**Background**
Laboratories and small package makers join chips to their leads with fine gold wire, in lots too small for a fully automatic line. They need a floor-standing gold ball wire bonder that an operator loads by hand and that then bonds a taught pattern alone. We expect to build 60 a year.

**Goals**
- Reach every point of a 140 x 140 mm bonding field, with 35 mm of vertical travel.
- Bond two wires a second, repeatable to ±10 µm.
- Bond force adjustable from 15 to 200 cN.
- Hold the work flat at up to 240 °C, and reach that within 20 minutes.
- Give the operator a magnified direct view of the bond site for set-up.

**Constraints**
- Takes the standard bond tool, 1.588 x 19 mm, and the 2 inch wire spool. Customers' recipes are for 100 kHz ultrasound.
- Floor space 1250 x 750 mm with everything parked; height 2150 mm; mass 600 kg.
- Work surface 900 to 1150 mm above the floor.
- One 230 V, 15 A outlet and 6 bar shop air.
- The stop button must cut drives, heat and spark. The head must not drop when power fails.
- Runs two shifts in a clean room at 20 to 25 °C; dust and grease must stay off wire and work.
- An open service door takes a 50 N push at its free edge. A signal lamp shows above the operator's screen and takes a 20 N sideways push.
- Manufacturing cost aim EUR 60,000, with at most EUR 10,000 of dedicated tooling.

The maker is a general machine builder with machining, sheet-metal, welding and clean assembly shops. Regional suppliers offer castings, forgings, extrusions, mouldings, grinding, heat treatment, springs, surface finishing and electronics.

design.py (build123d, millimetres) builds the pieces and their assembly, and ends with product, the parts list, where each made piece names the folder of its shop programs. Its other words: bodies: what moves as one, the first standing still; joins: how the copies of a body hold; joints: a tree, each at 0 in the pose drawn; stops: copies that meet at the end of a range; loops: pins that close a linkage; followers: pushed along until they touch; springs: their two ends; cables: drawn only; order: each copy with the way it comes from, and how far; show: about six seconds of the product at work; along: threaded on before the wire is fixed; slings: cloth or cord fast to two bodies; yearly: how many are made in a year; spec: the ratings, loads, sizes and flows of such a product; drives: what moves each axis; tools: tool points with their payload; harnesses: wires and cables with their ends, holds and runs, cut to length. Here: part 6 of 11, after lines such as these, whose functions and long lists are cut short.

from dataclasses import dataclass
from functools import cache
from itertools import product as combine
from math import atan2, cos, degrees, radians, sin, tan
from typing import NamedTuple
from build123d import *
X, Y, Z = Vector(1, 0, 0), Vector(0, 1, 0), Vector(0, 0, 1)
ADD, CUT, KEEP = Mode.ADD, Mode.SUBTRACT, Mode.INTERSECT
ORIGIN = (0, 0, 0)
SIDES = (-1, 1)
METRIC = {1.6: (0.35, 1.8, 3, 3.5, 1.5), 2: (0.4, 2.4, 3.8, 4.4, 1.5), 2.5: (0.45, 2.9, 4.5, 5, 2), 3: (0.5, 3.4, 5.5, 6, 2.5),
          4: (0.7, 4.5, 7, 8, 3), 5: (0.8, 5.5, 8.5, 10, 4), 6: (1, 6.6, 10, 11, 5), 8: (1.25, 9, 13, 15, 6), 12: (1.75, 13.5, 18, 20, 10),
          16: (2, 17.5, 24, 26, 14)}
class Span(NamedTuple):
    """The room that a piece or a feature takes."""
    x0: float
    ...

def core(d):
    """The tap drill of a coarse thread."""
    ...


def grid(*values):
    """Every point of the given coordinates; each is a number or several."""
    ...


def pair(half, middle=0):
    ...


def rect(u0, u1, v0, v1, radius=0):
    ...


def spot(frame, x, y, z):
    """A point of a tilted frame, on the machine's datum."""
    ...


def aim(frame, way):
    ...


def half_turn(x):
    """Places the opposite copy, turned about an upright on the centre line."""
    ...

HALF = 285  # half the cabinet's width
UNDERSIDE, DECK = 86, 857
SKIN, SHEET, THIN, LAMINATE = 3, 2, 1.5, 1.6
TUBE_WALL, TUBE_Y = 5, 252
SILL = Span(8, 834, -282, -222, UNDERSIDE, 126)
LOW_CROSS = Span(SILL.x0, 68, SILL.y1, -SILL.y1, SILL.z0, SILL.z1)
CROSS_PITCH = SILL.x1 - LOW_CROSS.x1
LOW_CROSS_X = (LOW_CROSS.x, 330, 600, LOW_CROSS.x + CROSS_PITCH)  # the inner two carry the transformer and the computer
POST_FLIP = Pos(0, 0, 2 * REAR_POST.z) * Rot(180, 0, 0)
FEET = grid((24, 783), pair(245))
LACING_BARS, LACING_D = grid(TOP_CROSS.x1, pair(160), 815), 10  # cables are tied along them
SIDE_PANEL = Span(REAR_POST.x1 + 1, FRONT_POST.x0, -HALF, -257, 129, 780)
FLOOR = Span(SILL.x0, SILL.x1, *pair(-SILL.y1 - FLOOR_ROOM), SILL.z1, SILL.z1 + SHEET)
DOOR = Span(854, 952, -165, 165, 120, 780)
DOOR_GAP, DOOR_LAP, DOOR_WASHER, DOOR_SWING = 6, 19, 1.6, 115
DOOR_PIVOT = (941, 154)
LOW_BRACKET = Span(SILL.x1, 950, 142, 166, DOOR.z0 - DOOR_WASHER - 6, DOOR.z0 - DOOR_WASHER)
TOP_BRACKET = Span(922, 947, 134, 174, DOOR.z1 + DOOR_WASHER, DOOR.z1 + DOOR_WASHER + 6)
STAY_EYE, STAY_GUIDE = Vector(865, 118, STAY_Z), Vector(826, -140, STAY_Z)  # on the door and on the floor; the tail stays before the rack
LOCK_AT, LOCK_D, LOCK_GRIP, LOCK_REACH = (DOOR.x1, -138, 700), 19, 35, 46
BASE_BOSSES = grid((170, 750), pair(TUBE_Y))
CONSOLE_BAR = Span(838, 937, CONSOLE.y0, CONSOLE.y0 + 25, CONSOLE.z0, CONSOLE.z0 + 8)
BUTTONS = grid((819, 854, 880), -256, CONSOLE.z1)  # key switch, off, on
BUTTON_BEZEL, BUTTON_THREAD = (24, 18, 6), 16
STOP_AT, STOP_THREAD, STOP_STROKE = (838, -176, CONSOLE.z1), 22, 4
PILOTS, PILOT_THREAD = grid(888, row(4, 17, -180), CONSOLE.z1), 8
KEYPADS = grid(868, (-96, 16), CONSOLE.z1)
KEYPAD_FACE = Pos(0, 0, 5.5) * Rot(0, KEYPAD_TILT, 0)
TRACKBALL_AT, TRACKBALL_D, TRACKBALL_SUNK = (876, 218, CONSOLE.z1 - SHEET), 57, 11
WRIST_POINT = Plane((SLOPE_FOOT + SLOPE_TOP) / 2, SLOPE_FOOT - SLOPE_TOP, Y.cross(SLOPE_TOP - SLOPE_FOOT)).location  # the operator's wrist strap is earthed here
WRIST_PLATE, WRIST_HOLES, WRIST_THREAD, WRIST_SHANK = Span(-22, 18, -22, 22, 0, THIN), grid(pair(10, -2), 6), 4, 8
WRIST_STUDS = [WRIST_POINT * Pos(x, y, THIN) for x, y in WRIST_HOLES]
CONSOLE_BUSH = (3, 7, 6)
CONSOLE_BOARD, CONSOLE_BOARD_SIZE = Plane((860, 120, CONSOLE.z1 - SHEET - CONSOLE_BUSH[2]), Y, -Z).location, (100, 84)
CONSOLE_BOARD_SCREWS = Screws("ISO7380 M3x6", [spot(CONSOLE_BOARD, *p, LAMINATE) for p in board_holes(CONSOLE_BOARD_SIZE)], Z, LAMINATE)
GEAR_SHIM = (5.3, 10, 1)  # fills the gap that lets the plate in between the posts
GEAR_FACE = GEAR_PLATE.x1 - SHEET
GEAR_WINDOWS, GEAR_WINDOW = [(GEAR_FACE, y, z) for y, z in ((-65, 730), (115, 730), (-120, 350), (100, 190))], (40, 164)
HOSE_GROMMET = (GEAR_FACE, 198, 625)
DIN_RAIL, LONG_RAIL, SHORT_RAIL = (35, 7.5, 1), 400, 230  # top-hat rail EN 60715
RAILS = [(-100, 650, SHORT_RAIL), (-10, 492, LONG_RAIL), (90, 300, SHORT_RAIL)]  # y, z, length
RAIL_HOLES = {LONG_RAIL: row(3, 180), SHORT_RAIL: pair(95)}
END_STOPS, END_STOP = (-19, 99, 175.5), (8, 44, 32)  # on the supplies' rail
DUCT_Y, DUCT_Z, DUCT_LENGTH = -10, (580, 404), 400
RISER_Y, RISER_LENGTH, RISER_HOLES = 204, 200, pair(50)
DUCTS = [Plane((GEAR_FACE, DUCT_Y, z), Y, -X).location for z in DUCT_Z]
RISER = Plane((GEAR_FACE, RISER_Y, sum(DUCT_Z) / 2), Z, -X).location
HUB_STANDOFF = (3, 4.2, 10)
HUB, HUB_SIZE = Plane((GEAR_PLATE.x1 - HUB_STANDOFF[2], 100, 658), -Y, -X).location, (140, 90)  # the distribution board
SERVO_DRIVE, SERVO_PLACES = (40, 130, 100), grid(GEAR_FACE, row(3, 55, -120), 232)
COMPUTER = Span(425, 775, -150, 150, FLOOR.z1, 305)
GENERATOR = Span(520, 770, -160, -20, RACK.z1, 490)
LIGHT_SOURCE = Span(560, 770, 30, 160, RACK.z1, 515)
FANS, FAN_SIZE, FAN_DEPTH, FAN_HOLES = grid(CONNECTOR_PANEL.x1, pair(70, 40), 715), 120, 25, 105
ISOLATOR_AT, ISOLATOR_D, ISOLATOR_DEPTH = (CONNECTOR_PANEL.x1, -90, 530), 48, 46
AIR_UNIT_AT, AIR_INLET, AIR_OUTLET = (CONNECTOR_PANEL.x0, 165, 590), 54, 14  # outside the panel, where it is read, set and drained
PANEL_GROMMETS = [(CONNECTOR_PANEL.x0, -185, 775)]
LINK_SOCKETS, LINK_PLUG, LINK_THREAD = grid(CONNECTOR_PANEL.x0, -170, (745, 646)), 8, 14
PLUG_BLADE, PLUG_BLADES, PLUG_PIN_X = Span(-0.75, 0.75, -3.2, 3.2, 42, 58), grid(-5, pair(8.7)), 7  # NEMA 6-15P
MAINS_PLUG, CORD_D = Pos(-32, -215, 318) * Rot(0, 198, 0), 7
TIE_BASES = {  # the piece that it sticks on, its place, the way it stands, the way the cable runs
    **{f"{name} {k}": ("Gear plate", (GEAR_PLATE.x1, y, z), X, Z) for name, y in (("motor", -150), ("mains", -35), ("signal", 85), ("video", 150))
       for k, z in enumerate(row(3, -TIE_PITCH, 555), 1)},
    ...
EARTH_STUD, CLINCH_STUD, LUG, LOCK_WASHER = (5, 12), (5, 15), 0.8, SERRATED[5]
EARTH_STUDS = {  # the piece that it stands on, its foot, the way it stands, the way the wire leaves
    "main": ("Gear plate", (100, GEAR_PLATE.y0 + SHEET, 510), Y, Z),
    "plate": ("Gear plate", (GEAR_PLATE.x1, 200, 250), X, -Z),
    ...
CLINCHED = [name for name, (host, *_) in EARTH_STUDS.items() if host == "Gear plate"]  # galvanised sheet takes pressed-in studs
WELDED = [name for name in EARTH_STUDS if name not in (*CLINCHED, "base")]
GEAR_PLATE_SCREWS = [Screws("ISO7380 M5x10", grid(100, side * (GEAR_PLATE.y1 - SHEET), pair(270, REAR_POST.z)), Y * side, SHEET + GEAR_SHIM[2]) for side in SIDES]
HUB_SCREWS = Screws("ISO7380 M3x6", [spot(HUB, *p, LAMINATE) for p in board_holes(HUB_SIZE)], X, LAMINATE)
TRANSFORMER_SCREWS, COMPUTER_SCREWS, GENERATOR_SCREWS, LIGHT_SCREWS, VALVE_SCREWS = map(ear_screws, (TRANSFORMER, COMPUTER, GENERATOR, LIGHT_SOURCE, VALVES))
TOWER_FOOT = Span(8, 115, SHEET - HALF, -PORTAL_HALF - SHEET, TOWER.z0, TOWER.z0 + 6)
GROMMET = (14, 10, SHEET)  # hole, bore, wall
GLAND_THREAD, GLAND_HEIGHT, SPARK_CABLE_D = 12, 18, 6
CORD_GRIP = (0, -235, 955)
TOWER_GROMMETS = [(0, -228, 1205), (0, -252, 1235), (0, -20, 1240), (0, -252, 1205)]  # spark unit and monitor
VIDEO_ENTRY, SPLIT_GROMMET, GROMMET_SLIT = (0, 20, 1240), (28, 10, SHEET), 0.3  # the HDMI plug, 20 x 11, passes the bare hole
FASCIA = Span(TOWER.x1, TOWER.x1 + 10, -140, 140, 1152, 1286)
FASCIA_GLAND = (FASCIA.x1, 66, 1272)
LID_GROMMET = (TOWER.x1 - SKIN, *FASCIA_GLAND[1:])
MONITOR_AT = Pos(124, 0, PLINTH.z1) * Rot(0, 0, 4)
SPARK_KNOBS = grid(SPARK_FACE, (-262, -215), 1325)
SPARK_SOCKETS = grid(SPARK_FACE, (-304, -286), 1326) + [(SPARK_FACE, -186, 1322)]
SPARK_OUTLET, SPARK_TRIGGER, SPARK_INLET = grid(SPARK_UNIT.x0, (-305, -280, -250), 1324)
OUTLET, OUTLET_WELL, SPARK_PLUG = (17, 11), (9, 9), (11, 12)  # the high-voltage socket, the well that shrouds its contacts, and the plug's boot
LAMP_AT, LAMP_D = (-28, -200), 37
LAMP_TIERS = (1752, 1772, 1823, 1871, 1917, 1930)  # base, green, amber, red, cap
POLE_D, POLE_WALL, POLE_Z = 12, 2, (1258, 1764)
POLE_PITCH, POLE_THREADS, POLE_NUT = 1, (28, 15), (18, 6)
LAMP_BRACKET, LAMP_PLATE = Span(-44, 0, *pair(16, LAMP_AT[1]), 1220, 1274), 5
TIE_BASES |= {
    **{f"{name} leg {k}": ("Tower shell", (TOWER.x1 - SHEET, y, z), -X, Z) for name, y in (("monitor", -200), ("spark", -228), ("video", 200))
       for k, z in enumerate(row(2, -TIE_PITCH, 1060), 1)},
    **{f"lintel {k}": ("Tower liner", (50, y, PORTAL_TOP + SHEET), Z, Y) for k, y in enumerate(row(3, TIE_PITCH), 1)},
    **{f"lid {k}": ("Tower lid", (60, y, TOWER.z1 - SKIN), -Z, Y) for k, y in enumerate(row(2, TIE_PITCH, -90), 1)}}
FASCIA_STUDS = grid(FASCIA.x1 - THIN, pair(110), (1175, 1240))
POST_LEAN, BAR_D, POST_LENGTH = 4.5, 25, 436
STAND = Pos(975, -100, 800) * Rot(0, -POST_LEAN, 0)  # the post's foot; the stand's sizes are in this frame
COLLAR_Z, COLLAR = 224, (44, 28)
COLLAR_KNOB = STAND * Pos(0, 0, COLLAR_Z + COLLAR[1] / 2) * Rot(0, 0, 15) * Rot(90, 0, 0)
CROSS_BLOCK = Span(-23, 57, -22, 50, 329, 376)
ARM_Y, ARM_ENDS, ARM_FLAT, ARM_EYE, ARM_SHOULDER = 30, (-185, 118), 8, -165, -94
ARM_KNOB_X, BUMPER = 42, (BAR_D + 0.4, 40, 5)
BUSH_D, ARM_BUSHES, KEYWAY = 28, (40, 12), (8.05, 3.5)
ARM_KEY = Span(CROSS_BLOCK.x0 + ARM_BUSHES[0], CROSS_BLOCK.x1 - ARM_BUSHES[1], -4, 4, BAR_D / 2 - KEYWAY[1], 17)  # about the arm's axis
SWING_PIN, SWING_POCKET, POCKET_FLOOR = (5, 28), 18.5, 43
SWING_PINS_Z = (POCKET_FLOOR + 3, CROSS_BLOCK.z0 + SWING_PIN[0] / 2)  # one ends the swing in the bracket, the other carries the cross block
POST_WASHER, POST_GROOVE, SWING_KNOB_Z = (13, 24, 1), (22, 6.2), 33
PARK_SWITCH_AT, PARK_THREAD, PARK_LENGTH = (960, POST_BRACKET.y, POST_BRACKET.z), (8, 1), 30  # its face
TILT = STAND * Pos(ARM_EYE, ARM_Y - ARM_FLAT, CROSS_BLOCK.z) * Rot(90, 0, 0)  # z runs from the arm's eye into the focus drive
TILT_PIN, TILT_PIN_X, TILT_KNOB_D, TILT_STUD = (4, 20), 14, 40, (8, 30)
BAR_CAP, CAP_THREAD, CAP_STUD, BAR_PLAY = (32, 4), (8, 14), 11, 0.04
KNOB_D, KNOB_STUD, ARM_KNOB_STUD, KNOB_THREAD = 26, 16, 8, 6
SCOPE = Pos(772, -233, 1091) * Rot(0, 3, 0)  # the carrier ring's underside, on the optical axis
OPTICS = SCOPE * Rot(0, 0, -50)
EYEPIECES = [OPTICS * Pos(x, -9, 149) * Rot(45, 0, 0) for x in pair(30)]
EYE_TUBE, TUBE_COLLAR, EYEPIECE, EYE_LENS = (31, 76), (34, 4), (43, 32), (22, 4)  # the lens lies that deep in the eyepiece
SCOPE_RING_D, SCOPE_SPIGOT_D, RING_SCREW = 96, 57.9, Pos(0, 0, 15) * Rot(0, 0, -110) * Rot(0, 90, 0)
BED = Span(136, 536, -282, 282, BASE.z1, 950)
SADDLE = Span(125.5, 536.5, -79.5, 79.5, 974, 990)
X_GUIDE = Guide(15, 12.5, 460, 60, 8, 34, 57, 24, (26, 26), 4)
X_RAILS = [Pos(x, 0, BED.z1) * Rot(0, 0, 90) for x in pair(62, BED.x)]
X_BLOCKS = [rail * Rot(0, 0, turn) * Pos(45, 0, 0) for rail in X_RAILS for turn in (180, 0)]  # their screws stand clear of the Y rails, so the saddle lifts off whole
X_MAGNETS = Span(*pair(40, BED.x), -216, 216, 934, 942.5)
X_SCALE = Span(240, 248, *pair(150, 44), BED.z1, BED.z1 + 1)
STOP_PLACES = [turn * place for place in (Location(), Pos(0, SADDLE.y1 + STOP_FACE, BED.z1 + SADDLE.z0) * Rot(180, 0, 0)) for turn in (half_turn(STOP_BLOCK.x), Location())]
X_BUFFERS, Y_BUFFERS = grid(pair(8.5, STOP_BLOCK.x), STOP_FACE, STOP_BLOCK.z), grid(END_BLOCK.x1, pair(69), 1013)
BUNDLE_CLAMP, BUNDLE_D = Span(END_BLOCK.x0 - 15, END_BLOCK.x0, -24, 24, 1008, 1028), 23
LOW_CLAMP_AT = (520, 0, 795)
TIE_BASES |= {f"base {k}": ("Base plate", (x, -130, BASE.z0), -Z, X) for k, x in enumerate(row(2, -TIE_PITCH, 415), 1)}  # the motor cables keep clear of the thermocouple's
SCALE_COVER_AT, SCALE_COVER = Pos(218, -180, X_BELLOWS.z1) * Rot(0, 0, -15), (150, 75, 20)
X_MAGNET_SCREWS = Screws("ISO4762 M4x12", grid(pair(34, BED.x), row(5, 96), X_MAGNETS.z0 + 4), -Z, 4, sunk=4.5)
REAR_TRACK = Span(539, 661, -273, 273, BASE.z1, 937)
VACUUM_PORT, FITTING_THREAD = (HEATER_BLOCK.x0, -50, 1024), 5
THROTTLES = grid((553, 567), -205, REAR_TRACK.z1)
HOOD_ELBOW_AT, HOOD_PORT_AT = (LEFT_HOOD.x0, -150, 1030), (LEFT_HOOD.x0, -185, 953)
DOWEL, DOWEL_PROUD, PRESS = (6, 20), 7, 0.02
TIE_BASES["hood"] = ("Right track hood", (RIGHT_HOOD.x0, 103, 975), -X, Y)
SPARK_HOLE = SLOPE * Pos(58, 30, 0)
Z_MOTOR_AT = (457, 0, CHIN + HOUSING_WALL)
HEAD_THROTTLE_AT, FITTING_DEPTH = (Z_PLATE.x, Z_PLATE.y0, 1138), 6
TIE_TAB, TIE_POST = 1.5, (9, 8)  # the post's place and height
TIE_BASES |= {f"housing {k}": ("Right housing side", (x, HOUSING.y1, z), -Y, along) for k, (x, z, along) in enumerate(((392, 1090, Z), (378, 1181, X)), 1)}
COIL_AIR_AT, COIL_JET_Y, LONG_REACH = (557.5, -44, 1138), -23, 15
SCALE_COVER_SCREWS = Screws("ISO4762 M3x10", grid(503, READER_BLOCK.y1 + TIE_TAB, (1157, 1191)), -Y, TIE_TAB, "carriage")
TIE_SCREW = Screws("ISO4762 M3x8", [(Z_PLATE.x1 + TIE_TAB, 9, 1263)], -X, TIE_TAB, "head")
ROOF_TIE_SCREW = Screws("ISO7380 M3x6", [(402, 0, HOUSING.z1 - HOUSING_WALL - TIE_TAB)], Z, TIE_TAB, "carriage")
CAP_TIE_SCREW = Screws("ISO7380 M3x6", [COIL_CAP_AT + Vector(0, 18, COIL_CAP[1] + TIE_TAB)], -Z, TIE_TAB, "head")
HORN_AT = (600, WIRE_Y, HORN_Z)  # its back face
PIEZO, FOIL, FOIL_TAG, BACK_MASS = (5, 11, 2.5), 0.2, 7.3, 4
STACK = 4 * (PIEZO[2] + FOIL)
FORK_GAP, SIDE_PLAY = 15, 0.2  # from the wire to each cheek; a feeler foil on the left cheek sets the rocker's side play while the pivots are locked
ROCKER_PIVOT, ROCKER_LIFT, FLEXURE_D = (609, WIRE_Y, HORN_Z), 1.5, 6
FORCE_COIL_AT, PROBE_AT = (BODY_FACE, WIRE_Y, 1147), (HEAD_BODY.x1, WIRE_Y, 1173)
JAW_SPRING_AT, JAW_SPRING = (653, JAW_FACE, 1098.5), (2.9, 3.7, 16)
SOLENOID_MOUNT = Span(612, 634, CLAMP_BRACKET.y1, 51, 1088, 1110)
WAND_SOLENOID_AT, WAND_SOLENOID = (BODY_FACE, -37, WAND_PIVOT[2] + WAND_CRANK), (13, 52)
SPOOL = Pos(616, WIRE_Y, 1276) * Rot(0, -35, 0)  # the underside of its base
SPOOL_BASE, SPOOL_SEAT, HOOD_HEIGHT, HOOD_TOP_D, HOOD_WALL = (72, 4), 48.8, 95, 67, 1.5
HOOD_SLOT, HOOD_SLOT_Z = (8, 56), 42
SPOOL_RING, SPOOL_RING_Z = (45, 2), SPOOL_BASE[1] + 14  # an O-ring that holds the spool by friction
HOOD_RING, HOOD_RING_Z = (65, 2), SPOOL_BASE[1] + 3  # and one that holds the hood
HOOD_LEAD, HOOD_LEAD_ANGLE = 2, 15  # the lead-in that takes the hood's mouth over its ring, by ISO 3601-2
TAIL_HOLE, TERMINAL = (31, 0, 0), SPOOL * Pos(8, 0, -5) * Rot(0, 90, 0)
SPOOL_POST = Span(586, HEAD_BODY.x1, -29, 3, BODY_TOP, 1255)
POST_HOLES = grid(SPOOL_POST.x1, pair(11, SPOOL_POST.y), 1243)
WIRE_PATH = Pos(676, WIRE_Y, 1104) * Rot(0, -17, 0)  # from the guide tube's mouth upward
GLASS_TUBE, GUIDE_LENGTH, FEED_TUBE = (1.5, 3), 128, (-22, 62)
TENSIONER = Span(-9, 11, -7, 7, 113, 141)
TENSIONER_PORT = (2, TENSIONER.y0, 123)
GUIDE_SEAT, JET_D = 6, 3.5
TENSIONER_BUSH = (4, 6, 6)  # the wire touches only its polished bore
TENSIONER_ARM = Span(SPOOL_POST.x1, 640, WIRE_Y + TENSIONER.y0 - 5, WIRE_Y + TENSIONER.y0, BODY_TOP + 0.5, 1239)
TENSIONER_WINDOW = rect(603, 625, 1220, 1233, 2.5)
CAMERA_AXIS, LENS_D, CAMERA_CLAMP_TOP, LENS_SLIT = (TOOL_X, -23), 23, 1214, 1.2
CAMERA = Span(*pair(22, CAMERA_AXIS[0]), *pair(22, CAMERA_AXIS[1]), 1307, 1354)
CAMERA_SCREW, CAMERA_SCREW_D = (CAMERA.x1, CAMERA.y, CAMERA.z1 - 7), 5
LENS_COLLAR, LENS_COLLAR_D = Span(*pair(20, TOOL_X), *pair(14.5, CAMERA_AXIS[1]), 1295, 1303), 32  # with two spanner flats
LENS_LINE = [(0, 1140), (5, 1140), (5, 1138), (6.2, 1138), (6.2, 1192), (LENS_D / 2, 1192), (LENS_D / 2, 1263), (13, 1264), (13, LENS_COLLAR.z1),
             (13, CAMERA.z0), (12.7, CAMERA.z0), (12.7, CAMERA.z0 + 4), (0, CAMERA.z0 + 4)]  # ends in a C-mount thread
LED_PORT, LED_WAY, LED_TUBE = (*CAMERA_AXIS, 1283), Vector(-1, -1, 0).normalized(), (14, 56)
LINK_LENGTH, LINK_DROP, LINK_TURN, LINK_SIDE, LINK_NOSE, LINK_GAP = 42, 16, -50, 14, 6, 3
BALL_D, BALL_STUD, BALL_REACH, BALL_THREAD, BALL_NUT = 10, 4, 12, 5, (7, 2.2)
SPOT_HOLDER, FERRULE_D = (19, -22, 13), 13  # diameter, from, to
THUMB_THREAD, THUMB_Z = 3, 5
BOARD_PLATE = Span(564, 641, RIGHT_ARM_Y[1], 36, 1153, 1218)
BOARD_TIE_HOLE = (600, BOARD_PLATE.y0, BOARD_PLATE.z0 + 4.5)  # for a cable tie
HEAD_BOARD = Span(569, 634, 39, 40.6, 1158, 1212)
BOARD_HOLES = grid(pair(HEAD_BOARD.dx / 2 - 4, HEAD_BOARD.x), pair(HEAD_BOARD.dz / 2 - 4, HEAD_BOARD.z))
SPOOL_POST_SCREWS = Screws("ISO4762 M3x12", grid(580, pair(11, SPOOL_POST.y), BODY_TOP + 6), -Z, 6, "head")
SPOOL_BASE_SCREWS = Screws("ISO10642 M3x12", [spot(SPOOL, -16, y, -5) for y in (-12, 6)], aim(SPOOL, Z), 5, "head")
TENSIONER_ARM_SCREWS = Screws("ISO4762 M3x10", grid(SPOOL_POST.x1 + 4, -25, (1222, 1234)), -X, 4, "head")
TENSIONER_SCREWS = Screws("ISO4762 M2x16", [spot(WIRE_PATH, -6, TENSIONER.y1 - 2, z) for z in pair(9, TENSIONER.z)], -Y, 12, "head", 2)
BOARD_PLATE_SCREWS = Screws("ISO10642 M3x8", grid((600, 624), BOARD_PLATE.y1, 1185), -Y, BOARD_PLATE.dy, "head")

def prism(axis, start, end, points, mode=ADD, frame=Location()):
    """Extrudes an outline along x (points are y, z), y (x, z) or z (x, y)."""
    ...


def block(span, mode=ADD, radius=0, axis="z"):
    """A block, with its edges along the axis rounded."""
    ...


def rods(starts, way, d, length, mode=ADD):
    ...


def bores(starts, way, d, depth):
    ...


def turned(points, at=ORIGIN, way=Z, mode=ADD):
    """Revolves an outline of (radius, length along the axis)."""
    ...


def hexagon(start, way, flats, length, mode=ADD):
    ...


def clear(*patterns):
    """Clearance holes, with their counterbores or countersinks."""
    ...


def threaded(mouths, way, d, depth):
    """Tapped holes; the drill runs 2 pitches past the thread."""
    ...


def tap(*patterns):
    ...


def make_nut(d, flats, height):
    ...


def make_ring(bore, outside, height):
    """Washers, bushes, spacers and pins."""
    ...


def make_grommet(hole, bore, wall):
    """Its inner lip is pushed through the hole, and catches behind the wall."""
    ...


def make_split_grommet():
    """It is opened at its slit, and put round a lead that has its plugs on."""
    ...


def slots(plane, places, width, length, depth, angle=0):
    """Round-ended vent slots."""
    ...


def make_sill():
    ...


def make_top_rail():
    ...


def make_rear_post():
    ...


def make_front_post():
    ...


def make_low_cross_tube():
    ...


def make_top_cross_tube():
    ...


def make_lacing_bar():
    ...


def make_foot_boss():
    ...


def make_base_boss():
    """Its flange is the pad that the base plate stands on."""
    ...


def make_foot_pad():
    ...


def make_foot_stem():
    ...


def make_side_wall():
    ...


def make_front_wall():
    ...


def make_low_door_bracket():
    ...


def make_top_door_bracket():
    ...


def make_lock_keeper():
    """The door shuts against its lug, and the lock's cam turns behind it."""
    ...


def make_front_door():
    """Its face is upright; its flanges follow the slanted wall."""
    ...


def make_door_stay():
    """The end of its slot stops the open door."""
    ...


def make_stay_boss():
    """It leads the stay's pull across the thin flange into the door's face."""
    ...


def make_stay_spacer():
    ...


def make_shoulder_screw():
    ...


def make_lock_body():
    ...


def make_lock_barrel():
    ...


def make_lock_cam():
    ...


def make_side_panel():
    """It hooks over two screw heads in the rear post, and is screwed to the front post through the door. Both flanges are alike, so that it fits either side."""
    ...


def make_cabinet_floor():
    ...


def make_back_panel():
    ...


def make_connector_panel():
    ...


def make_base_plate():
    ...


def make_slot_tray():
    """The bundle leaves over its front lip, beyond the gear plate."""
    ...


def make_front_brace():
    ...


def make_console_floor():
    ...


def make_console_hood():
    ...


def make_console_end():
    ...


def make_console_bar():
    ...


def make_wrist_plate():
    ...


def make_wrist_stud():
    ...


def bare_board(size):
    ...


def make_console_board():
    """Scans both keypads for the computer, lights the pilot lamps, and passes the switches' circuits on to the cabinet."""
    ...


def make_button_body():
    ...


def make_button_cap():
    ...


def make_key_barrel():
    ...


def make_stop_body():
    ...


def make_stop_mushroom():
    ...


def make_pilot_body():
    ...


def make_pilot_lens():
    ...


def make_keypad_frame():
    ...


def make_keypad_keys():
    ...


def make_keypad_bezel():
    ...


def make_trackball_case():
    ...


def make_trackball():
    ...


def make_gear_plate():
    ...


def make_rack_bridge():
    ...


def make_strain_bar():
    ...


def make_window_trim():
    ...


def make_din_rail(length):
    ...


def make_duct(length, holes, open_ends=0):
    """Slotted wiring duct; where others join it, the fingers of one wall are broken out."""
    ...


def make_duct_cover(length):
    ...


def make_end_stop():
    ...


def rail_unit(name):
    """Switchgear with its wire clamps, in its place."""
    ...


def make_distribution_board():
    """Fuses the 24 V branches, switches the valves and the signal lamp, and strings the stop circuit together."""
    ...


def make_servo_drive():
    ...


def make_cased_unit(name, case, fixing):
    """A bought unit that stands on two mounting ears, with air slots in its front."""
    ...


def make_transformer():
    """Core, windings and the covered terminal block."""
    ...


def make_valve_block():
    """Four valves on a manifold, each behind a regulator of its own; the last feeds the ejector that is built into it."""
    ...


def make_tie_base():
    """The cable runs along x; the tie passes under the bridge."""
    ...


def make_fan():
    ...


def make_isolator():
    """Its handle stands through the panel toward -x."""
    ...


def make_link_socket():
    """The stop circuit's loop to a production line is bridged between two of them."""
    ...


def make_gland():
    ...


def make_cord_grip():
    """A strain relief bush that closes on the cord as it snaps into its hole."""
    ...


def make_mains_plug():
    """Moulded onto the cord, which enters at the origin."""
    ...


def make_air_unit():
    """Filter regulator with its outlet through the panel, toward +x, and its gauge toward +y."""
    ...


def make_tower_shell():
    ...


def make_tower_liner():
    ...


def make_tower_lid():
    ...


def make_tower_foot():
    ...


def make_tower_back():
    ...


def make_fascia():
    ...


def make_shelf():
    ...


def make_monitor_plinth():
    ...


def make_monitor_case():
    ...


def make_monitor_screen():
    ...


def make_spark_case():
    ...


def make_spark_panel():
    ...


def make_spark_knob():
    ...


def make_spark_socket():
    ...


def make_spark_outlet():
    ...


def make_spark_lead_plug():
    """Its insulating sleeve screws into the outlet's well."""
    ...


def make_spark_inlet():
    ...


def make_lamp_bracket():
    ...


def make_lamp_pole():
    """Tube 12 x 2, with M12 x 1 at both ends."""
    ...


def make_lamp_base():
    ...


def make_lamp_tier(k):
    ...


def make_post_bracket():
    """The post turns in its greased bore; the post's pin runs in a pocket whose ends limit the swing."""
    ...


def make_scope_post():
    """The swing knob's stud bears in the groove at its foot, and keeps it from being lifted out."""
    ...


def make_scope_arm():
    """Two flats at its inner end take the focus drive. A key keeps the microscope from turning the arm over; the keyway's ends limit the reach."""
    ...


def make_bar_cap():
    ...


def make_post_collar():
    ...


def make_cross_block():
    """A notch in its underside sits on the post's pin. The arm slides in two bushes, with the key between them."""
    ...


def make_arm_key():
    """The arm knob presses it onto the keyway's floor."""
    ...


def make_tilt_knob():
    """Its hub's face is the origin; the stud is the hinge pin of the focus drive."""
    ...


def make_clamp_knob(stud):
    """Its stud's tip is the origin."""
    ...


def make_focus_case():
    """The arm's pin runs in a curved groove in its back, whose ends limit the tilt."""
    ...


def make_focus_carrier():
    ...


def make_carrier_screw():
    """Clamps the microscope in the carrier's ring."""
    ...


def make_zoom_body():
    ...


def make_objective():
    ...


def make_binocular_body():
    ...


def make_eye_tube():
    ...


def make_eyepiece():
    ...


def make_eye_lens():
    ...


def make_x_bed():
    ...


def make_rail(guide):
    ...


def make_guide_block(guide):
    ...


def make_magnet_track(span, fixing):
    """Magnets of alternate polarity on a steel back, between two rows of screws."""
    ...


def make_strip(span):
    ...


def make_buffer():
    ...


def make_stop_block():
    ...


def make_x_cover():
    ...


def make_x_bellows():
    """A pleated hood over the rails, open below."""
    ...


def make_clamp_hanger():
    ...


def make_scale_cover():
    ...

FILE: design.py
# ---------------------------------------------------------------- Bond head: wire supply, camera, spot lamp, board

def make_spool_post():
    p, foot = SPOOL_POST, 6
    lip = [spot(SPOOL, -10, 0, z) for z in (-5, 0)]
    slope = aim(SPOOL, X).Z / aim(SPOOL, X).X
    under, over = (q.Z - (q.X - x) * slope for q, x in zip(lip, (p.x1, p.x0)))
    with BuildPart() as part:
        prism("y", p.y0, p.y1, [(p.x0 - 12, p.z0), (p.x1, p.z0), (p.x1, under, 5), *[(q.X, q.Z) for q in lip], (p.x0, over), (p.x0, p.z0 + foot), (p.x0 - 12, p.z0 + foot)])
        bores(POST_HOLES, -X, 3, p.dx)
        clear(SPOOL_POST_SCREWS, SPOOL_BASE_SCREWS)
        tap(TENSIONER_ARM_SCREWS)
    return part.part


def make_spool_base():
    (d, rim), bore, seat = SPOOL_BASE, GLASS_TUBE[1] / 2 + 0.05, SPOOL_SEAT / 2 - 0.1
    spigot, hub = d / 2 - HOOD_WALL - 0.15, 8
    with BuildPart() as part:
        turned([(bore, -10), (hub, -10), (hub, 0), (d / 2, 0), (d / 2, rim), (spigot, rim), (spigot, rim + 6), (seat, rim + 6), (seat, rim + 19), (seat - 1, rim + 20),
                (21, rim + 20), (21, rim + 6), (bore, rim + 6)])
        for (ring, cord), z in ((SPOOL_RING, SPOOL_RING_Z), (HOOD_RING, HOOD_RING_Z)):
            turned(rect(ring / 2 + 0.2, spigot, *pair(0.7 * cord, z)), mode=CUT)
        threaded([spot(SPOOL.inverse(), *mouth) for mouth in SPOOL_BASE_SCREWS.mouths], Z, SPOOL_BASE_SCREWS.d, SPOOL_BASE_SCREWS.thread_depth)
        bores([(0, 0, -5)], X, 3, hub)
        bores([TAIL_HOLE], Z, 2, rim + 6)
    return part.part


def make_o_ring(bore, cord):
    with BuildPart() as part:
        Torus((bore + cord) / 2, cord / 2)
    return part.part


def make_wire_terminal():
    """The wire's tail is clamped here for the contact check."""
    with BuildPart() as part:
        turned([(0, -5), (1.5, -5), (1.5, 0), (3, 0), (3, 20, 0.6), (1.5, 20), (1.5, 17), (0, 17)])
        for z in (2, 7):
            hexagon((0, 0, z), Z, 7, 3.5)
    return part.part


def make_wire_spool():
    bore = SPOOL_SEAT / 2
    with BuildPart() as part:
        turned([(bore, 0), (28.3, 0), (28.3, 0.8), (25.5, 0.8), (25.5, 27), (28.3, 27), (28.3, 27.8), (bore, 27.8)])
    return part.part


def hood_line(less):
    return [(SPOOL_BASE[0] / 2 - less, 0), (SPOOL_BASE[0] / 2 - less, 7), (HOOD_TOP_D / 2 - less, HOOD_HEIGHT - less, 18 - less), (0, HOOD_HEIGHT - less)]


def make_spool_hood():
    """A slot at the front shows how much wire is left."""
    (bore, _), *inside = hood_line(HOOD_WALL)
    with BuildPart() as part:
        turned([*hood_line(0), *inside[::-1], (bore, HOOD_LEAD), (bore + HOOD_LEAD * tan(radians(HOOD_LEAD_ANGLE)), 0)])
        slots(Plane.YZ.offset(25), [(0, HOOD_SLOT_Z)], *HOOD_SLOT, 15, 90)
    return part.part


def make_hood_window():
    with BuildPart() as part:
        turned(hood_line(-0.2) + hood_line(0)[::-1])
        block(Span(0, 40, -9.5, 9.5, 8, 75), KEEP)
    return part.part


def make_feed_tube():
    return make_ring(*GLASS_TUBE, FEED_TUBE[1] - FEED_TUBE[0])


def make_guide_tube():
    return make_ring(*GLASS_TUBE, GUIDE_LENGTH)

def make_tensioner():
    """Air enters at the side and leaves upward in a ring round the guide tube's end. The jet sucks air up the tube, which draws the wire taut."""
    t = TENSIONER
    with BuildPart() as part:
        prism("z", t.z0, t.z1, [(t.x0, t.y0), (t.x1, t.y0), (t.x1, t.y1 - 5), (t.x1 - 5, t.y1), (t.x0, t.y1)])
        bores([(0, 0, t.z0)], Z, GLASS_TUBE[1] + 0.1, GUIDE_SEAT)
        bores([(0, 0, t.z1)], -Z, TENSIONER_BUSH[1] + 0.1, TENSIONER_BUSH[2])
        bores([(0, 0, t.z1)], -Z, JET_D, t.dz - GUIDE_SEAT)
        bores([TENSIONER_PORT], Y, FITTING_THREAD, 5)
        bores([TENSIONER_PORT], Y, core(FITTING_THREAD), 7.5)
        seats = [spot(WIRE_PATH.inverse(), *seat) for seat in TENSIONER_SCREWS.seats]
        bores(seats, -Y, METRIC[2][1], t.dy)
        bores(seats, Y, METRIC[2][3], TENSIONER_SCREWS.sunk)
    return part.part


def make_tensioner_arm():
    a, edge, lean = TENSIONER_ARM, spot(WIRE_PATH, -3, 0, 0), aim(WIRE_PATH, Z)
    front = lambda z: (edge.X + (z - edge.Z) * lean.X / lean.Z, z, 1)
    with BuildPart() as part:
        prism("y", a.y0, a.y1, [(a.x0, a.z0), front(a.z0), front(a.z1), (a.x0, a.z1)])
        block(a._replace(x1=a.x0 + TENSIONER_ARM_SCREWS.grip, y0=SPOOL_POST.y0))
        prism("y", a.y0, a.y1, TENSIONER_WINDOW, CUT)
        clear(TENSIONER_ARM_SCREWS)
        bores(TENSIONER_SCREWS.mouths, -Y, TENSIONER_SCREWS.d, a.dy)
    return part.part


def make_lens_tube():
    """The side port holds the coaxial LED."""
    with BuildPart() as part:
        rods([(*CAMERA_AXIS, LENS_COLLAR.z0)], Z, LENS_COLLAR_D, LENS_COLLAR.dz)
        block(LENS_COLLAR, Mode.INTERSECT)
        turned(LENS_LINE, (*CAMERA_AXIS, 0))
        rods([LED_PORT], LED_WAY, *LED_TUBE)
    return part.part


def make_camera():
    with BuildPart() as part:
        block(CAMERA, radius=4)
        fillet(part.edges().group_by(Axis.Z)[-1], 1.5)
        seam = CAMERA._replace(z0=CAMERA.z1 - 2.4, z1=CAMERA.z1 - 2)
        block(seam, CUT)
        prism("z", seam.z0, seam.z1, rect(seam.x0 + 0.4, seam.x1 - 0.4, seam.y0 + 0.4, seam.y1 - 0.4, 3.6))
        bores([(*CAMERA_AXIS, CAMERA.z0)], Z, 25.4, 6)
        bores([(CAMERA.x, CAMERA.y1, CAMERA.z0 + 3.5)], -Y, 3, 4)
        bores([(CAMERA.x1, CAMERA.y, CAMERA.z0 + 3.5)], -X, 3, 4)
        bores([CAMERA_SCREW], -X, CAMERA_SCREW_D, THIN)
    return part.part


def make_camera_screw():
    """The flush head of the screw that holds the camera's lid."""
    with BuildPart() as part:
        rods([ORIGIN], -Z, CAMERA_SCREW_D, THIN)
        hexagon(ORIGIN, -Z, 1.5, 1, CUT)
    return part.part


def make_ball_stud():
    """The ball's centre is the origin; the M4 stud points along z."""
    r, neck, collar, tip = BALL_STUD / 2, 2.2, 4, BALL_REACH + BALL_THREAD
    with BuildPart() as part:
        Sphere(BALL_D / 2)
        turned([(0, 0), (neck, 0), (neck, BALL_REACH - 4, 3), (collar, BALL_REACH - 2), (collar, BALL_REACH), (r, BALL_REACH), (r, tip), (0, tip)])
    return part.part


def make_double_ball():
    with BuildPart() as part:
        with Locations(ORIGIN, (0, 0, LINK_DROP)):
            Sphere(BALL_D / 2)
        rods([ORIGIN], Z, LINK_GAP - 0.1, LINK_DROP)
    return part.part


def make_lamp_link():
    """Two cheeks with tapered ends, which two screws draw onto the balls."""
    r, back, front = LINK_SIDE / 2, -LINK_NOSE, LINK_LENGTH + LINK_NOSE
    screws_at = grid(pair(10.5, LINK_LENGTH / 2), -r, 0)
    with BuildPart() as part:
        for side in SIDES:
            prism("x", back, front, [(side * y, z) for y, z in ((LINK_GAP / 2, -r), (r - 2.5, -r), (r, 3 - r), (r, r - 3), (r - 2.5, r), (LINK_GAP / 2, r))])
        turned([(0, back), (r - 2.5, back), (r + 2, 1), (r + 2, LINK_LENGTH - 1), (r - 2.5, front), (0, front)], way=X, mode=KEEP)
        bores(grid((back, LINK_LENGTH), 0, 0), X, 5, LINK_NOSE)
        rods(screws_at, Y, 3, LINK_SIDE)
        for side in SIDES:
            for x, _, z in screws_at:
                turned(rect(2.25, 2.9, 0, 2), (x, side * r, z), Y * -side, CUT)
                hexagon((x, side * r, z), Y * -side, 2, 2, CUT)
        with Locations(Rot(90, 0, 0), Pos(LINK_LENGTH, 0, 0) * Rot(90, 0, 0)):
            Sphere(BALL_D / 2 + 0.02, mode=CUT)
    return part.part


def make_spot_holder():
    d, low, high = SPOT_HOLDER
    with BuildPart() as part:
        turned([(5, low), (d / 2 - 0.5, low), (d / 2, low + 0.5), (d / 2, high - 0.5), (d / 2 - 0.5, high), (FERRULE_D / 2, high), (FERRULE_D / 2, low + 3), (5, low + 3)])
        bores([(-d / 2, 0, 0)], X, BALL_STUD, d / 2)
        bores([(0, 0, THUMB_Z)], X, THUMB_THREAD, d / 2)
    return part.part


def make_light_ferrule():
    with BuildPart() as part:
        turned([(0, SPOT_HOLDER[1] + 3), (FERRULE_D / 2 - 0.02, SPOT_HOLDER[1] + 3), (FERRULE_D / 2 - 0.02, 26, 2), (0, 26)])
    return part.part


def make_thumb_screw():
    with BuildPart() as part:
        turned([(0, 0), (1.5, 0), (1.5, 7), (6.5, 7, 1), (6.5, 12, 1), (0, 12)])
    return part.part


def make_board_plate():
    with BuildPart() as part:
        block(BOARD_PLATE, radius=7, axis="y")
        bores([(x, BOARD_PLATE.y0, z) for x, z in BOARD_HOLES], Y, 3, BOARD_PLATE.dy)
        bores([BOARD_TIE_HOLE], Y, 3, BOARD_PLATE.dy)
        clear(BOARD_PLATE_SCREWS)
    return part.part


def make_head_board():
    """Drives the force coil, both solenoids and the camera's LED, and reads the touchdown probe and the wand's sensor."""
    return bare_board((HEAD_BOARD.dx, HEAD_BOARD.dz))


def make_hex_standoff():
    with BuildPart() as part:
        hexagon(ORIGIN, Z, 5.5, 18)
        rods([ORIGIN], -Z, 3, 7.5)
        bores([(0, 0, 18)], -Z, 3, 7)
    return part.part


def make_jaw_spring():
    return make_ring(*JAW_SPRING)


def make_clip():
    with BuildPart() as part:
        turned(rect(1.6, 3.6, 0, 0.6))
        block(Span(0, 4, -1.35, 1.35, 0, 0.6), CUT)
    return part.part


# ---------------------------------------------------------------- Places

def at(points, way=Z, z=0):
    """Places with their z along the way, moved on by z."""
    return [Plane(Vector(p), z_dir=way).location * Pos(0, 0, z) for p in points]


def flip(z):
    """Places the opposite copy, turned over about a level line on the centre plane."""
    return Pos(0, 0, 2 * z) * Rot(180, 0, 0)


def placed(piece, places):
    return [place * piece for place in places]


HERE = Location()
LOCK = Plane(LOCK_AT, -Z, X).location
STAY = Plane(STAY_EYE, STAY_GUIDE - STAY_EYE, Z).location
STUD_AT = {name: Plane(foot, toward, way).location for name, (_, foot, way, toward) in EARTH_STUDS.items()}
STUDS = list(STUD_AT.values())
HOSE_TEE = Plane(Vector(HOOD_ELBOW_AT) + X * THIN, -Y, X).location
HOSE_FITTING = at([THROTTLES[1]], -Z, REAR_TRACK.dz)[0]
END_PLACES = [HERE, half_turn(SADDLE.x)]
BUFFERS = [host * place for hosts, places in ((STOP_PLACES[:2], at(X_BUFFERS, -Y)), (END_PLACES, at(Y_BUFFERS, X))) for host in hosts for place in places]
LOW_CLAMP = Plane(LOW_CLAMP_AT, Y, X).location * Pos(-BUNDLE_CLAMP.x0, 0, -BUNDLE_CLAMP.z)
TIE_MOUNTS = [Plane(seat + s.way * TIE_TAB, toward, -s.way).location
              for s, toward in ((SCALE_COVER_SCREWS, -X), (TIE_SCREW, Y), (ROOF_TIE_SCREW, X), (CAP_TIE_SCREW, Y)) for seat in s.seats]
SCOPE_ARM = STAND * Pos(0, ARM_Y, CROSS_BLOCK.z)
CLAMP_KNOBS = [COLLAR_KNOB * Pos(0, 0, (BAR_D - BAR_PLAY) / 2), STAND * at([(0, POST_GROOVE[0] / 2, SWING_KNOB_Z)], Y)[0]]
HOOD_ELBOW = Plane(HOOD_ELBOW_AT, -Y, -X).location
METAL_ELBOW, TENSION_THROTTLE = Plane(VACUUM_PORT, -Z, -X).location, WIRE_PATH * Plane(TENSIONER_PORT, aim(WIRE_PATH.inverse(), Z), -Y).location
HEAD_THROTTLE, COIL_ELBOW = (Plane(point, Z, -Y).location for point in (HEAD_THROTTLE_AT, COIL_AIR_AT))
FLEXURES = [at([ROCKER_PIVOT], Y * side, FORK_GAP)[0] for side in SIDES]
FOILS = [Plane(HORN_AT, Z, -X).location * Pos(0, 0, k * STACK / 4 + PIEZO[2]) * Rot(0, 0, 180 * k) for k in range(4)]
CLAMP_DRIVE = at([(SOLENOID_MOUNT.x, SOLENOID_MOUNT.y1, SOLENOID_MOUNT.z)], -Y)[0]
Z_DRIVE = Pos(Z_MOTOR_AT)
FORCE_DRIVE = at([FORCE_COIL_AT], X)[0]
WAND_DRIVE = at([WAND_SOLENOID_AT], X)[0]
SPOOL_RIM = SPOOL * Pos(0, 0, SPOOL_BASE[1])


if __name__ == "__main__":
    assembly = Compound(children=[
        # Cabinet
        *placed(make_sill(), [HERE, flip(SILL.z)]),  # Sill
        *placed(make_top_rail(), [HERE, Pos(0, 2 * TUBE_Y, 0)]),  # Top rail
        *placed(make_rear_post(), [HERE, POST_FLIP]),  # Rear post
        *placed(make_front_post(), [HERE, POST_FLIP]),  # Front post
        *placed(make_low_cross_tube(), [Pos(x - LOW_CROSS.x, 0, 0) for x in LOW_CROSS_X]),  # Low cross tube
        *placed(make_top_cross_tube(), [HERE, Pos(CROSS_PITCH, 0, 0)]),  # Top cross tube
        *placed(make_lacing_bar(), at(LACING_BARS, X)),  # Lacing bar
        *placed(make_foot_boss(), at(FEET, z=UNDERSIDE)),  # Foot boss
        *placed(make_base_boss(), at(BASE_BOSSES, z=DECK)),  # Base boss
        *placed(make_side_wall(), [HERE, Pos(0, 2 * HALF - SKIN, 0)]),  # Side wall
        make_front_wall(),  # Front wall
        make_front_brace(),  # Front brace
        make_console_floor(),  # Console floor
        make_low_door_bracket(),  # Low door bracket
        make_top_door_bracket(),  # Top door bracket
        make_lock_keeper(),  # Lock keeper
        *placed(make_foot_pad(), at(FEET)),  # Foot pad
        *placed(make_foot_stem(), at(FEET)),  # Foot stem
        *placed(make_nut(16, 24, 14.8), at(FEET, z=UNDERSIDE - 14.8)),  # Foot nut
        make_cabinet_floor(),  # Cabinet floor
        *placed(make_side_panel(), [HERE, half_turn(SIDE_PANEL.x)]),  # Side panel
        make_back_panel(),  # Back panel
        make_connector_panel(),  # Connector panel
        *placed(make_ring(6.4, 12, DOOR_WASHER), at(grid(*DOOR_PIVOT, (LOW_BRACKET.z1, DOOR.z1)))),  # Door washer
        *placed(make_shoulder_screw(), at([(*DOOR_PIVOT, LOW_BRACKET.z1)]) + at([(*DOOR_PIVOT, TOP_BRACKET.z0)], -Z)),  # Shoulder screw
        make_base_plate(),  # Base plate
        make_slot_tray(),  # Slot tray
        make_front_door(),  # Front door
        make_stay_boss(),  # Stay boss
        Pos(STAY_GUIDE.X, STAY_GUIDE.Y, FLOOR.z1) * make_stay_spacer(),  # Stay spacer
        STAY * make_door_stay(),  # Door stay
        *placed(make_shoulder_screw(), at([STAY_EYE, STAY_GUIDE])),  # Shoulder screw
        LOCK * make_lock_body(),  # Lock body
        LOCK * Pos(0, 0, -THIN - 4) * make_nut(LOCK_D, 22, 4),  # Lock nut
        LOCK * make_lock_barrel(),  # Lock barrel
        LOCK * make_lock_cam(),  # Lock cam
        # Electrics and air
        make_gear_plate(),  # Gear plate
        *placed(make_ring(*GEAR_SHIM), [place for s in GEAR_PLATE_SCREWS for place in at(s.mouths, -s.way)]),  # Gear plate shim
        make_rack_bridge(),  # Rack bridge
        make_strain_bar(),  # Strain bar
        *placed(make_window_trim(), [Plane(p, Y, -X).location for p in GEAR_WINDOWS]),  # Window trim
        Pos(GEAR_FACE, *RAILS[1][:2]) * make_din_rail(LONG_RAIL),  # DIN rail
        *placed(make_din_rail(SHORT_RAIL), [Pos(GEAR_FACE, y, z) for y, z, _ in RAILS[::2]]),  # Short DIN rail
        *placed(make_duct(DUCT_LENGTH, RAIL_HOLES[DUCT_LENGTH]), DUCTS),  # Duct
        *placed(make_duct_cover(DUCT_LENGTH), DUCTS),  # Duct cover
        RISER * make_duct(RISER_LENGTH, RISER_HOLES, 30),  # Riser duct
        RISER * make_duct_cover(RISER_LENGTH),  # Riser cover
        rail_unit("Breakers"),  # Breakers
        rail_unit("Contactor"),  # Contactor
        rail_unit("Safety relay"),  # Safety relay
        rail_unit("Heat controller"),  # Heat controller
        rail_unit("Heat relay"),  # Heat relay
        rail_unit("Terminal strip"),  # Terminal strip
        rail_unit("Drive supply"),  # Drive supply
        rail_unit("Logic supply"),  # Logic supply
        rail_unit("Mains filter"),  # Mains filter
        *placed(make_end_stop(), at(grid(GEAR_FACE, END_STOPS, RAILS[2][1]))),  # End stop
        *placed(make_ring(*HUB_STANDOFF), at(HUB_SCREWS.mouths, -X, -HUB_STANDOFF[2])),  # Board standoff
        HUB * make_distribution_board(),  # Distribution board
        *placed(make_servo_drive(), at(SERVO_PLACES)),  # Servo drive
        make_transformer(),  # Transformer
        make_cased_unit("Computer", COMPUTER, COMPUTER_SCREWS),  # Computer
        make_cased_unit("Ultrasonic generator", GENERATOR, GENERATOR_SCREWS),  # Ultrasonic generator
        make_cased_unit("Light source", LIGHT_SOURCE, LIGHT_SCREWS),  # Light source
        make_valve_block(),  # Valve block
        *placed(make_tie_base(), [Plane(point, along, way).location for _, point, way, along in TIE_BASES.values()]),  # Tie base
        *placed(make_ring(0, *EARTH_STUD), [STUD_AT[name] for name in WELDED]),  # Earth stud
        *placed(make_ring(0, *CLINCH_STUD), [STUD_AT[name] * Pos(0, 0, -SHEET) for name in CLINCHED]),  # Clinch stud
        *placed(make_ring(*LOCK_WASHER), [stud * Pos(0, 0, LUG) for stud in STUDS]),  # Earth lock washer
        *placed(make_nut(5, 8, 4.7), [stud * Pos(0, 0, LUG + LOCK_WASHER[2]) for stud in STUDS]),  # Earth nut
        *placed(make_fan(), at(FANS)),  # Fan
        Pos(ISOLATOR_AT) * make_isolator(),  # Isolator
        Pos(AIR_UNIT_AT) * make_air_unit(),  # Air unit
        *placed(make_grommet(*GROMMET), at([*PANEL_GROMMETS, *TOWER_GROMMETS, HOSE_GROMMET], -X)),  # Grommet
        at([VIDEO_ENTRY], -X)[0] * make_split_grommet(),  # Split grommet
        at([LID_GROMMET], -X)[0] * make_grommet(*GROMMET[:2], SKIN),  # Lid grommet
        at([CORD_GRIP], -X)[0] * make_cord_grip(),  # Cord grip
        MAINS_PLUG * make_mains_plug(),  # Mains plug
        *placed(make_strip(PLUG_BLADE), [MAINS_PLUG * Pos(*p) for p in PLUG_BLADES]),  # Plug blade
        MAINS_PLUG * Pos(PLUG_PIN_X, 0, PLUG_BLADE.z0) * make_ring(0, 4.8, 20),  # Plug pin
        *placed(make_link_socket(), at(LINK_SOCKETS, -X)),  # Link socket
        *placed(make_nut(LINK_THREAD, 17, 3), at(LINK_SOCKETS, X, SHEET)),  # Link nut
        *placed(make_gland(), [*at([FASCIA_GLAND], X), SPARK_HOLE]),  # Cable gland
        at([FASCIA_GLAND], -X, THIN)[0] * make_nut(GLAND_THREAD, 15, 4),  # Gland nut
        # Console
        make_console_hood(),  # Console hood
        *placed(make_console_end(), [HERE, Pos(0, 2 * HALF - SHEET, 0)]),  # Console end
        *placed(make_console_bar(), [HERE, Pos(0, -2 * CONSOLE_BAR.y, 0)]),  # Console bar
        *placed(make_ring(*CONSOLE_BUSH), at(CONSOLE_BOARD_SCREWS.mouths)),  # Console bush
        CONSOLE_BOARD * make_console_board(),  # Console board
        Pos(BUTTONS[0]) * make_button_body(),  # Key switch
        Pos(BUTTONS[0]) * make_key_barrel(),  # Key barrel
        Pos(BUTTONS[1]) * make_button_body(),  # Off button
        Pos(BUTTONS[1]) * make_button_cap(),  # Off cap
        Pos(BUTTONS[2]) * make_button_body(),  # On button
        Pos(BUTTONS[2]) * make_button_cap(),  # On cap
        *placed(make_nut(BUTTON_THREAD, 19, 4), at(BUTTONS, z=-SHEET - 4)),  # Button nut
        Pos(STOP_AT) * make_stop_body(),  # Stop switch
        Pos(STOP_AT) * make_ring(STOP_THREAD + 0.3, 60, 1),  # Stop legend
        at([STOP_AT], z=-SHEET - 5)[0] * make_nut(STOP_THREAD, 27, 5),  # Switch nut
        *placed(make_pilot_body(), at(PILOTS)),  # Pilot lamp
        *placed(make_pilot_lens(), at(PILOTS)),  # Pilot lens
        *placed(make_nut(PILOT_THREAD, 10, 2), at(PILOTS, z=-SHEET - 2)),  # Panel nut M8
        *placed(make_keypad_frame(), at(KEYPADS)),  # Keypad frame
        *placed(make_keypad_keys(), [place * KEYPAD_FACE for place in at(KEYPADS)]),  # Keypad keys
        *placed(make_keypad_bezel(), [place * KEYPAD_FACE for place in at(KEYPADS)]),  # Keypad bezel
        WRIST_POINT * make_wrist_plate(),  # Wrist plate
        *placed(make_wrist_stud(), WRIST_STUDS),  # Wrist stud
        *placed(make_nut(WRIST_THREAD, 7, 3.2), [place * Pos(0, 0, -THIN - SHEET - 3.2) for place in WRIST_STUDS]),  # Wrist nut
        Pos(TRACKBALL_AT) * make_trackball_case(),  # Trackball case
        Pos(TRACKBALL_AT) * Pos(0, 0, -TRACKBALL_SUNK) * make_trackball(),  # Trackball
        Pos(STOP_AT) * make_stop_mushroom(),  # Stop mushroom
        # Tower
        make_tower_shell(),  # Tower shell
        make_tower_liner(),  # Tower liner
        make_tower_lid(),  # Tower lid
        *placed(make_tower_foot(), [HERE, flip(TOWER_FOOT.z)]),  # Tower foot
        make_tower_back(),  # Tower back
        make_fascia(),  # Fascia
        *placed(make_ring(4, 7, FASCIA.dx - THIN), at(FASCIA_STUDS, -X)),  # Fascia stud
        make_shelf(),  # Shelf
        make_monitor_plinth(),  # Monitor plinth
        MONITOR_AT * make_monitor_case(),  # Monitor
        MONITOR_AT * make_monitor_screen(),  # Monitor screen
        make_spark_case(),  # Spark unit
        make_spark_panel(),  # Spark panel
        *placed(make_spark_knob(), at(SPARK_KNOBS, X)),  # Spark knob
        *placed(make_spark_socket(), at(SPARK_SOCKETS, X)),  # Spark socket
        at([SPARK_OUTLET], -X)[0] * make_spark_outlet(),  # Spark outlet
        at([SPARK_OUTLET], -X, OUTLET[1])[0] * make_spark_lead_plug(),  # Spark lead plug
        at([SPARK_INLET], -X)[0] * make_spark_inlet(),  # Spark inlet

        make_lamp_bracket(),  # Lamp bracket
        Pos(*LAMP_AT, POLE_Z[0]) * make_lamp_pole(),  # Lamp pole
        *placed(make_nut(POLE_D, *POLE_NUT), at(grid(*LAMP_AT, (LAMP_BRACKET.z1, LAMP_BRACKET.z1 - LAMP_PLATE - POLE_NUT[1])))),  # Pole nut
        Pos(*LAMP_AT, LAMP_TIERS[0]) * make_lamp_base(),  # Lamp base
        Pos(*LAMP_AT, LAMP_TIERS[1]) * make_lamp_tier(1),  # Green tier
        Pos(*LAMP_AT, LAMP_TIERS[2]) * make_lamp_tier(2),  # Amber tier
        Pos(*LAMP_AT, LAMP_TIERS[3]) * make_lamp_tier(3),  # Red tier
        Pos(*LAMP_AT, LAMP_TIERS[4]) * make_lamp_tier(4),  # Lamp cap
        # Microscope
        make_post_bracket(),  # Post bracket
        STAND * make_scope_post(),  # Scope post
        *placed(make_ring(0, *SWING_PIN), [STAND * place for place in at(grid(0.5 - BAR_D / 2, 0, SWING_PINS_Z), X)]),  # Swing pin
        STAND * Pos(0, 0, -POST_WASHER[2]) * make_ring(*POST_WASHER),  # Post washer
        at([PARK_SWITCH_AT], -X)[0] * make_ring(0, PARK_THREAD[0], PARK_LENGTH),  # Park switch
        *placed(make_bar_cap(), [STAND * Pos(0, 0, POST_LENGTH), SCOPE_ARM * Pos(ARM_ENDS[1], 0, 0) * Rot(0, 90, 0)]),  # Bar cap
        COLLAR_KNOB * Rot(-90, 0, 0) * Pos(0, 0, -COLLAR[1] / 2) * make_post_collar(),  # Post collar
        *placed(make_clamp_knob(KNOB_STUD), CLAMP_KNOBS),  # Clamp knob
        STAND * make_cross_block(),  # Cross block
        *placed(make_ring(*BUMPER), [STAND * Pos(0, 0, CROSS_BLOCK.z1), SCOPE_ARM * at([(CROSS_BLOCK.x0, 0, 0)], -X)[0]]),  # Post bumper
        SCOPE_ARM * at([(CROSS_BLOCK.x0, 0, 0)], X)[0] * make_ring(BAR_D + PRESS, BUSH_D, ARM_BUSHES[0]),  # Long arm bush
        SCOPE_ARM * at([(CROSS_BLOCK.x1, 0, 0)], -X)[0] * make_ring(BAR_D + PRESS, BUSH_D, ARM_BUSHES[1]),  # Short arm bush
        SCOPE_ARM * make_arm_key(),  # Arm key
        SCOPE_ARM * Pos(ARM_KNOB_X, 0, ARM_KEY.z1) * make_clamp_knob(ARM_KNOB_STUD),  # Arm knob
        SCOPE_ARM * make_scope_arm(),  # Scope arm
        TILT * Pos(TILT_PIN_X, 0, -2 * ARM_FLAT) * make_ring(0, *TILT_PIN),  # Tilt pin
        TILT * flip(-ARM_FLAT) * make_tilt_knob(),  # Tilt knob
        SCOPE * make_focus_case(),  # Focus drive
        SCOPE * make_focus_carrier(),  # Focus carrier
        SCOPE * RING_SCREW * make_carrier_screw(),  # Carrier screw
        OPTICS * make_zoom_body(),  # Zoom body
        OPTICS * make_objective(),  # Objective
        OPTICS * make_binocular_body(),  # Binocular body
        *placed(make_eye_tube(), EYEPIECES),  # Eye tube
        *placed(make_eyepiece(), [place * Pos(0, 0, EYE_TUBE[1]) for place in EYEPIECES]),  # Eyepiece
        *placed(make_eye_lens(), [place * Pos(0, 0, EYE_TUBE[1] + EYEPIECE[1] - EYE_LENS[1]) for place in EYEPIECES]),  # Eye lens
        *placed(make_ring(EYE_TUBE[0], *TUBE_COLLAR), EYEPIECES),  # Tube collar
        # XY table
        make_x_bed(),  # X bed
        *placed(make_rail(X_GUIDE), X_RAILS),  # X rail
        make_magnet_track(X_MAGNETS, X_MAGNET_SCREWS),  # X magnets
        make_strip(X_SCALE),  # X scale
        *placed(make_stop_block(), STOP_PLACES),  # Stop block
        *placed(make_buffer(), BUFFERS),  # Buffer
        *placed(make_x_cover(), [HERE, half_turn(BED.x)]),  # X cover
        make_clamp_hanger(),  # Clamp hanger
        *placed(make_x_bellows(), [HERE, half_turn(BED.x)]),  # X bellows
        SCALE_COVER_AT * make_scale_cover(),  # Scale cover
        *placed(make_guide_block(X_GUIDE), X_BLOCKS),  # X block
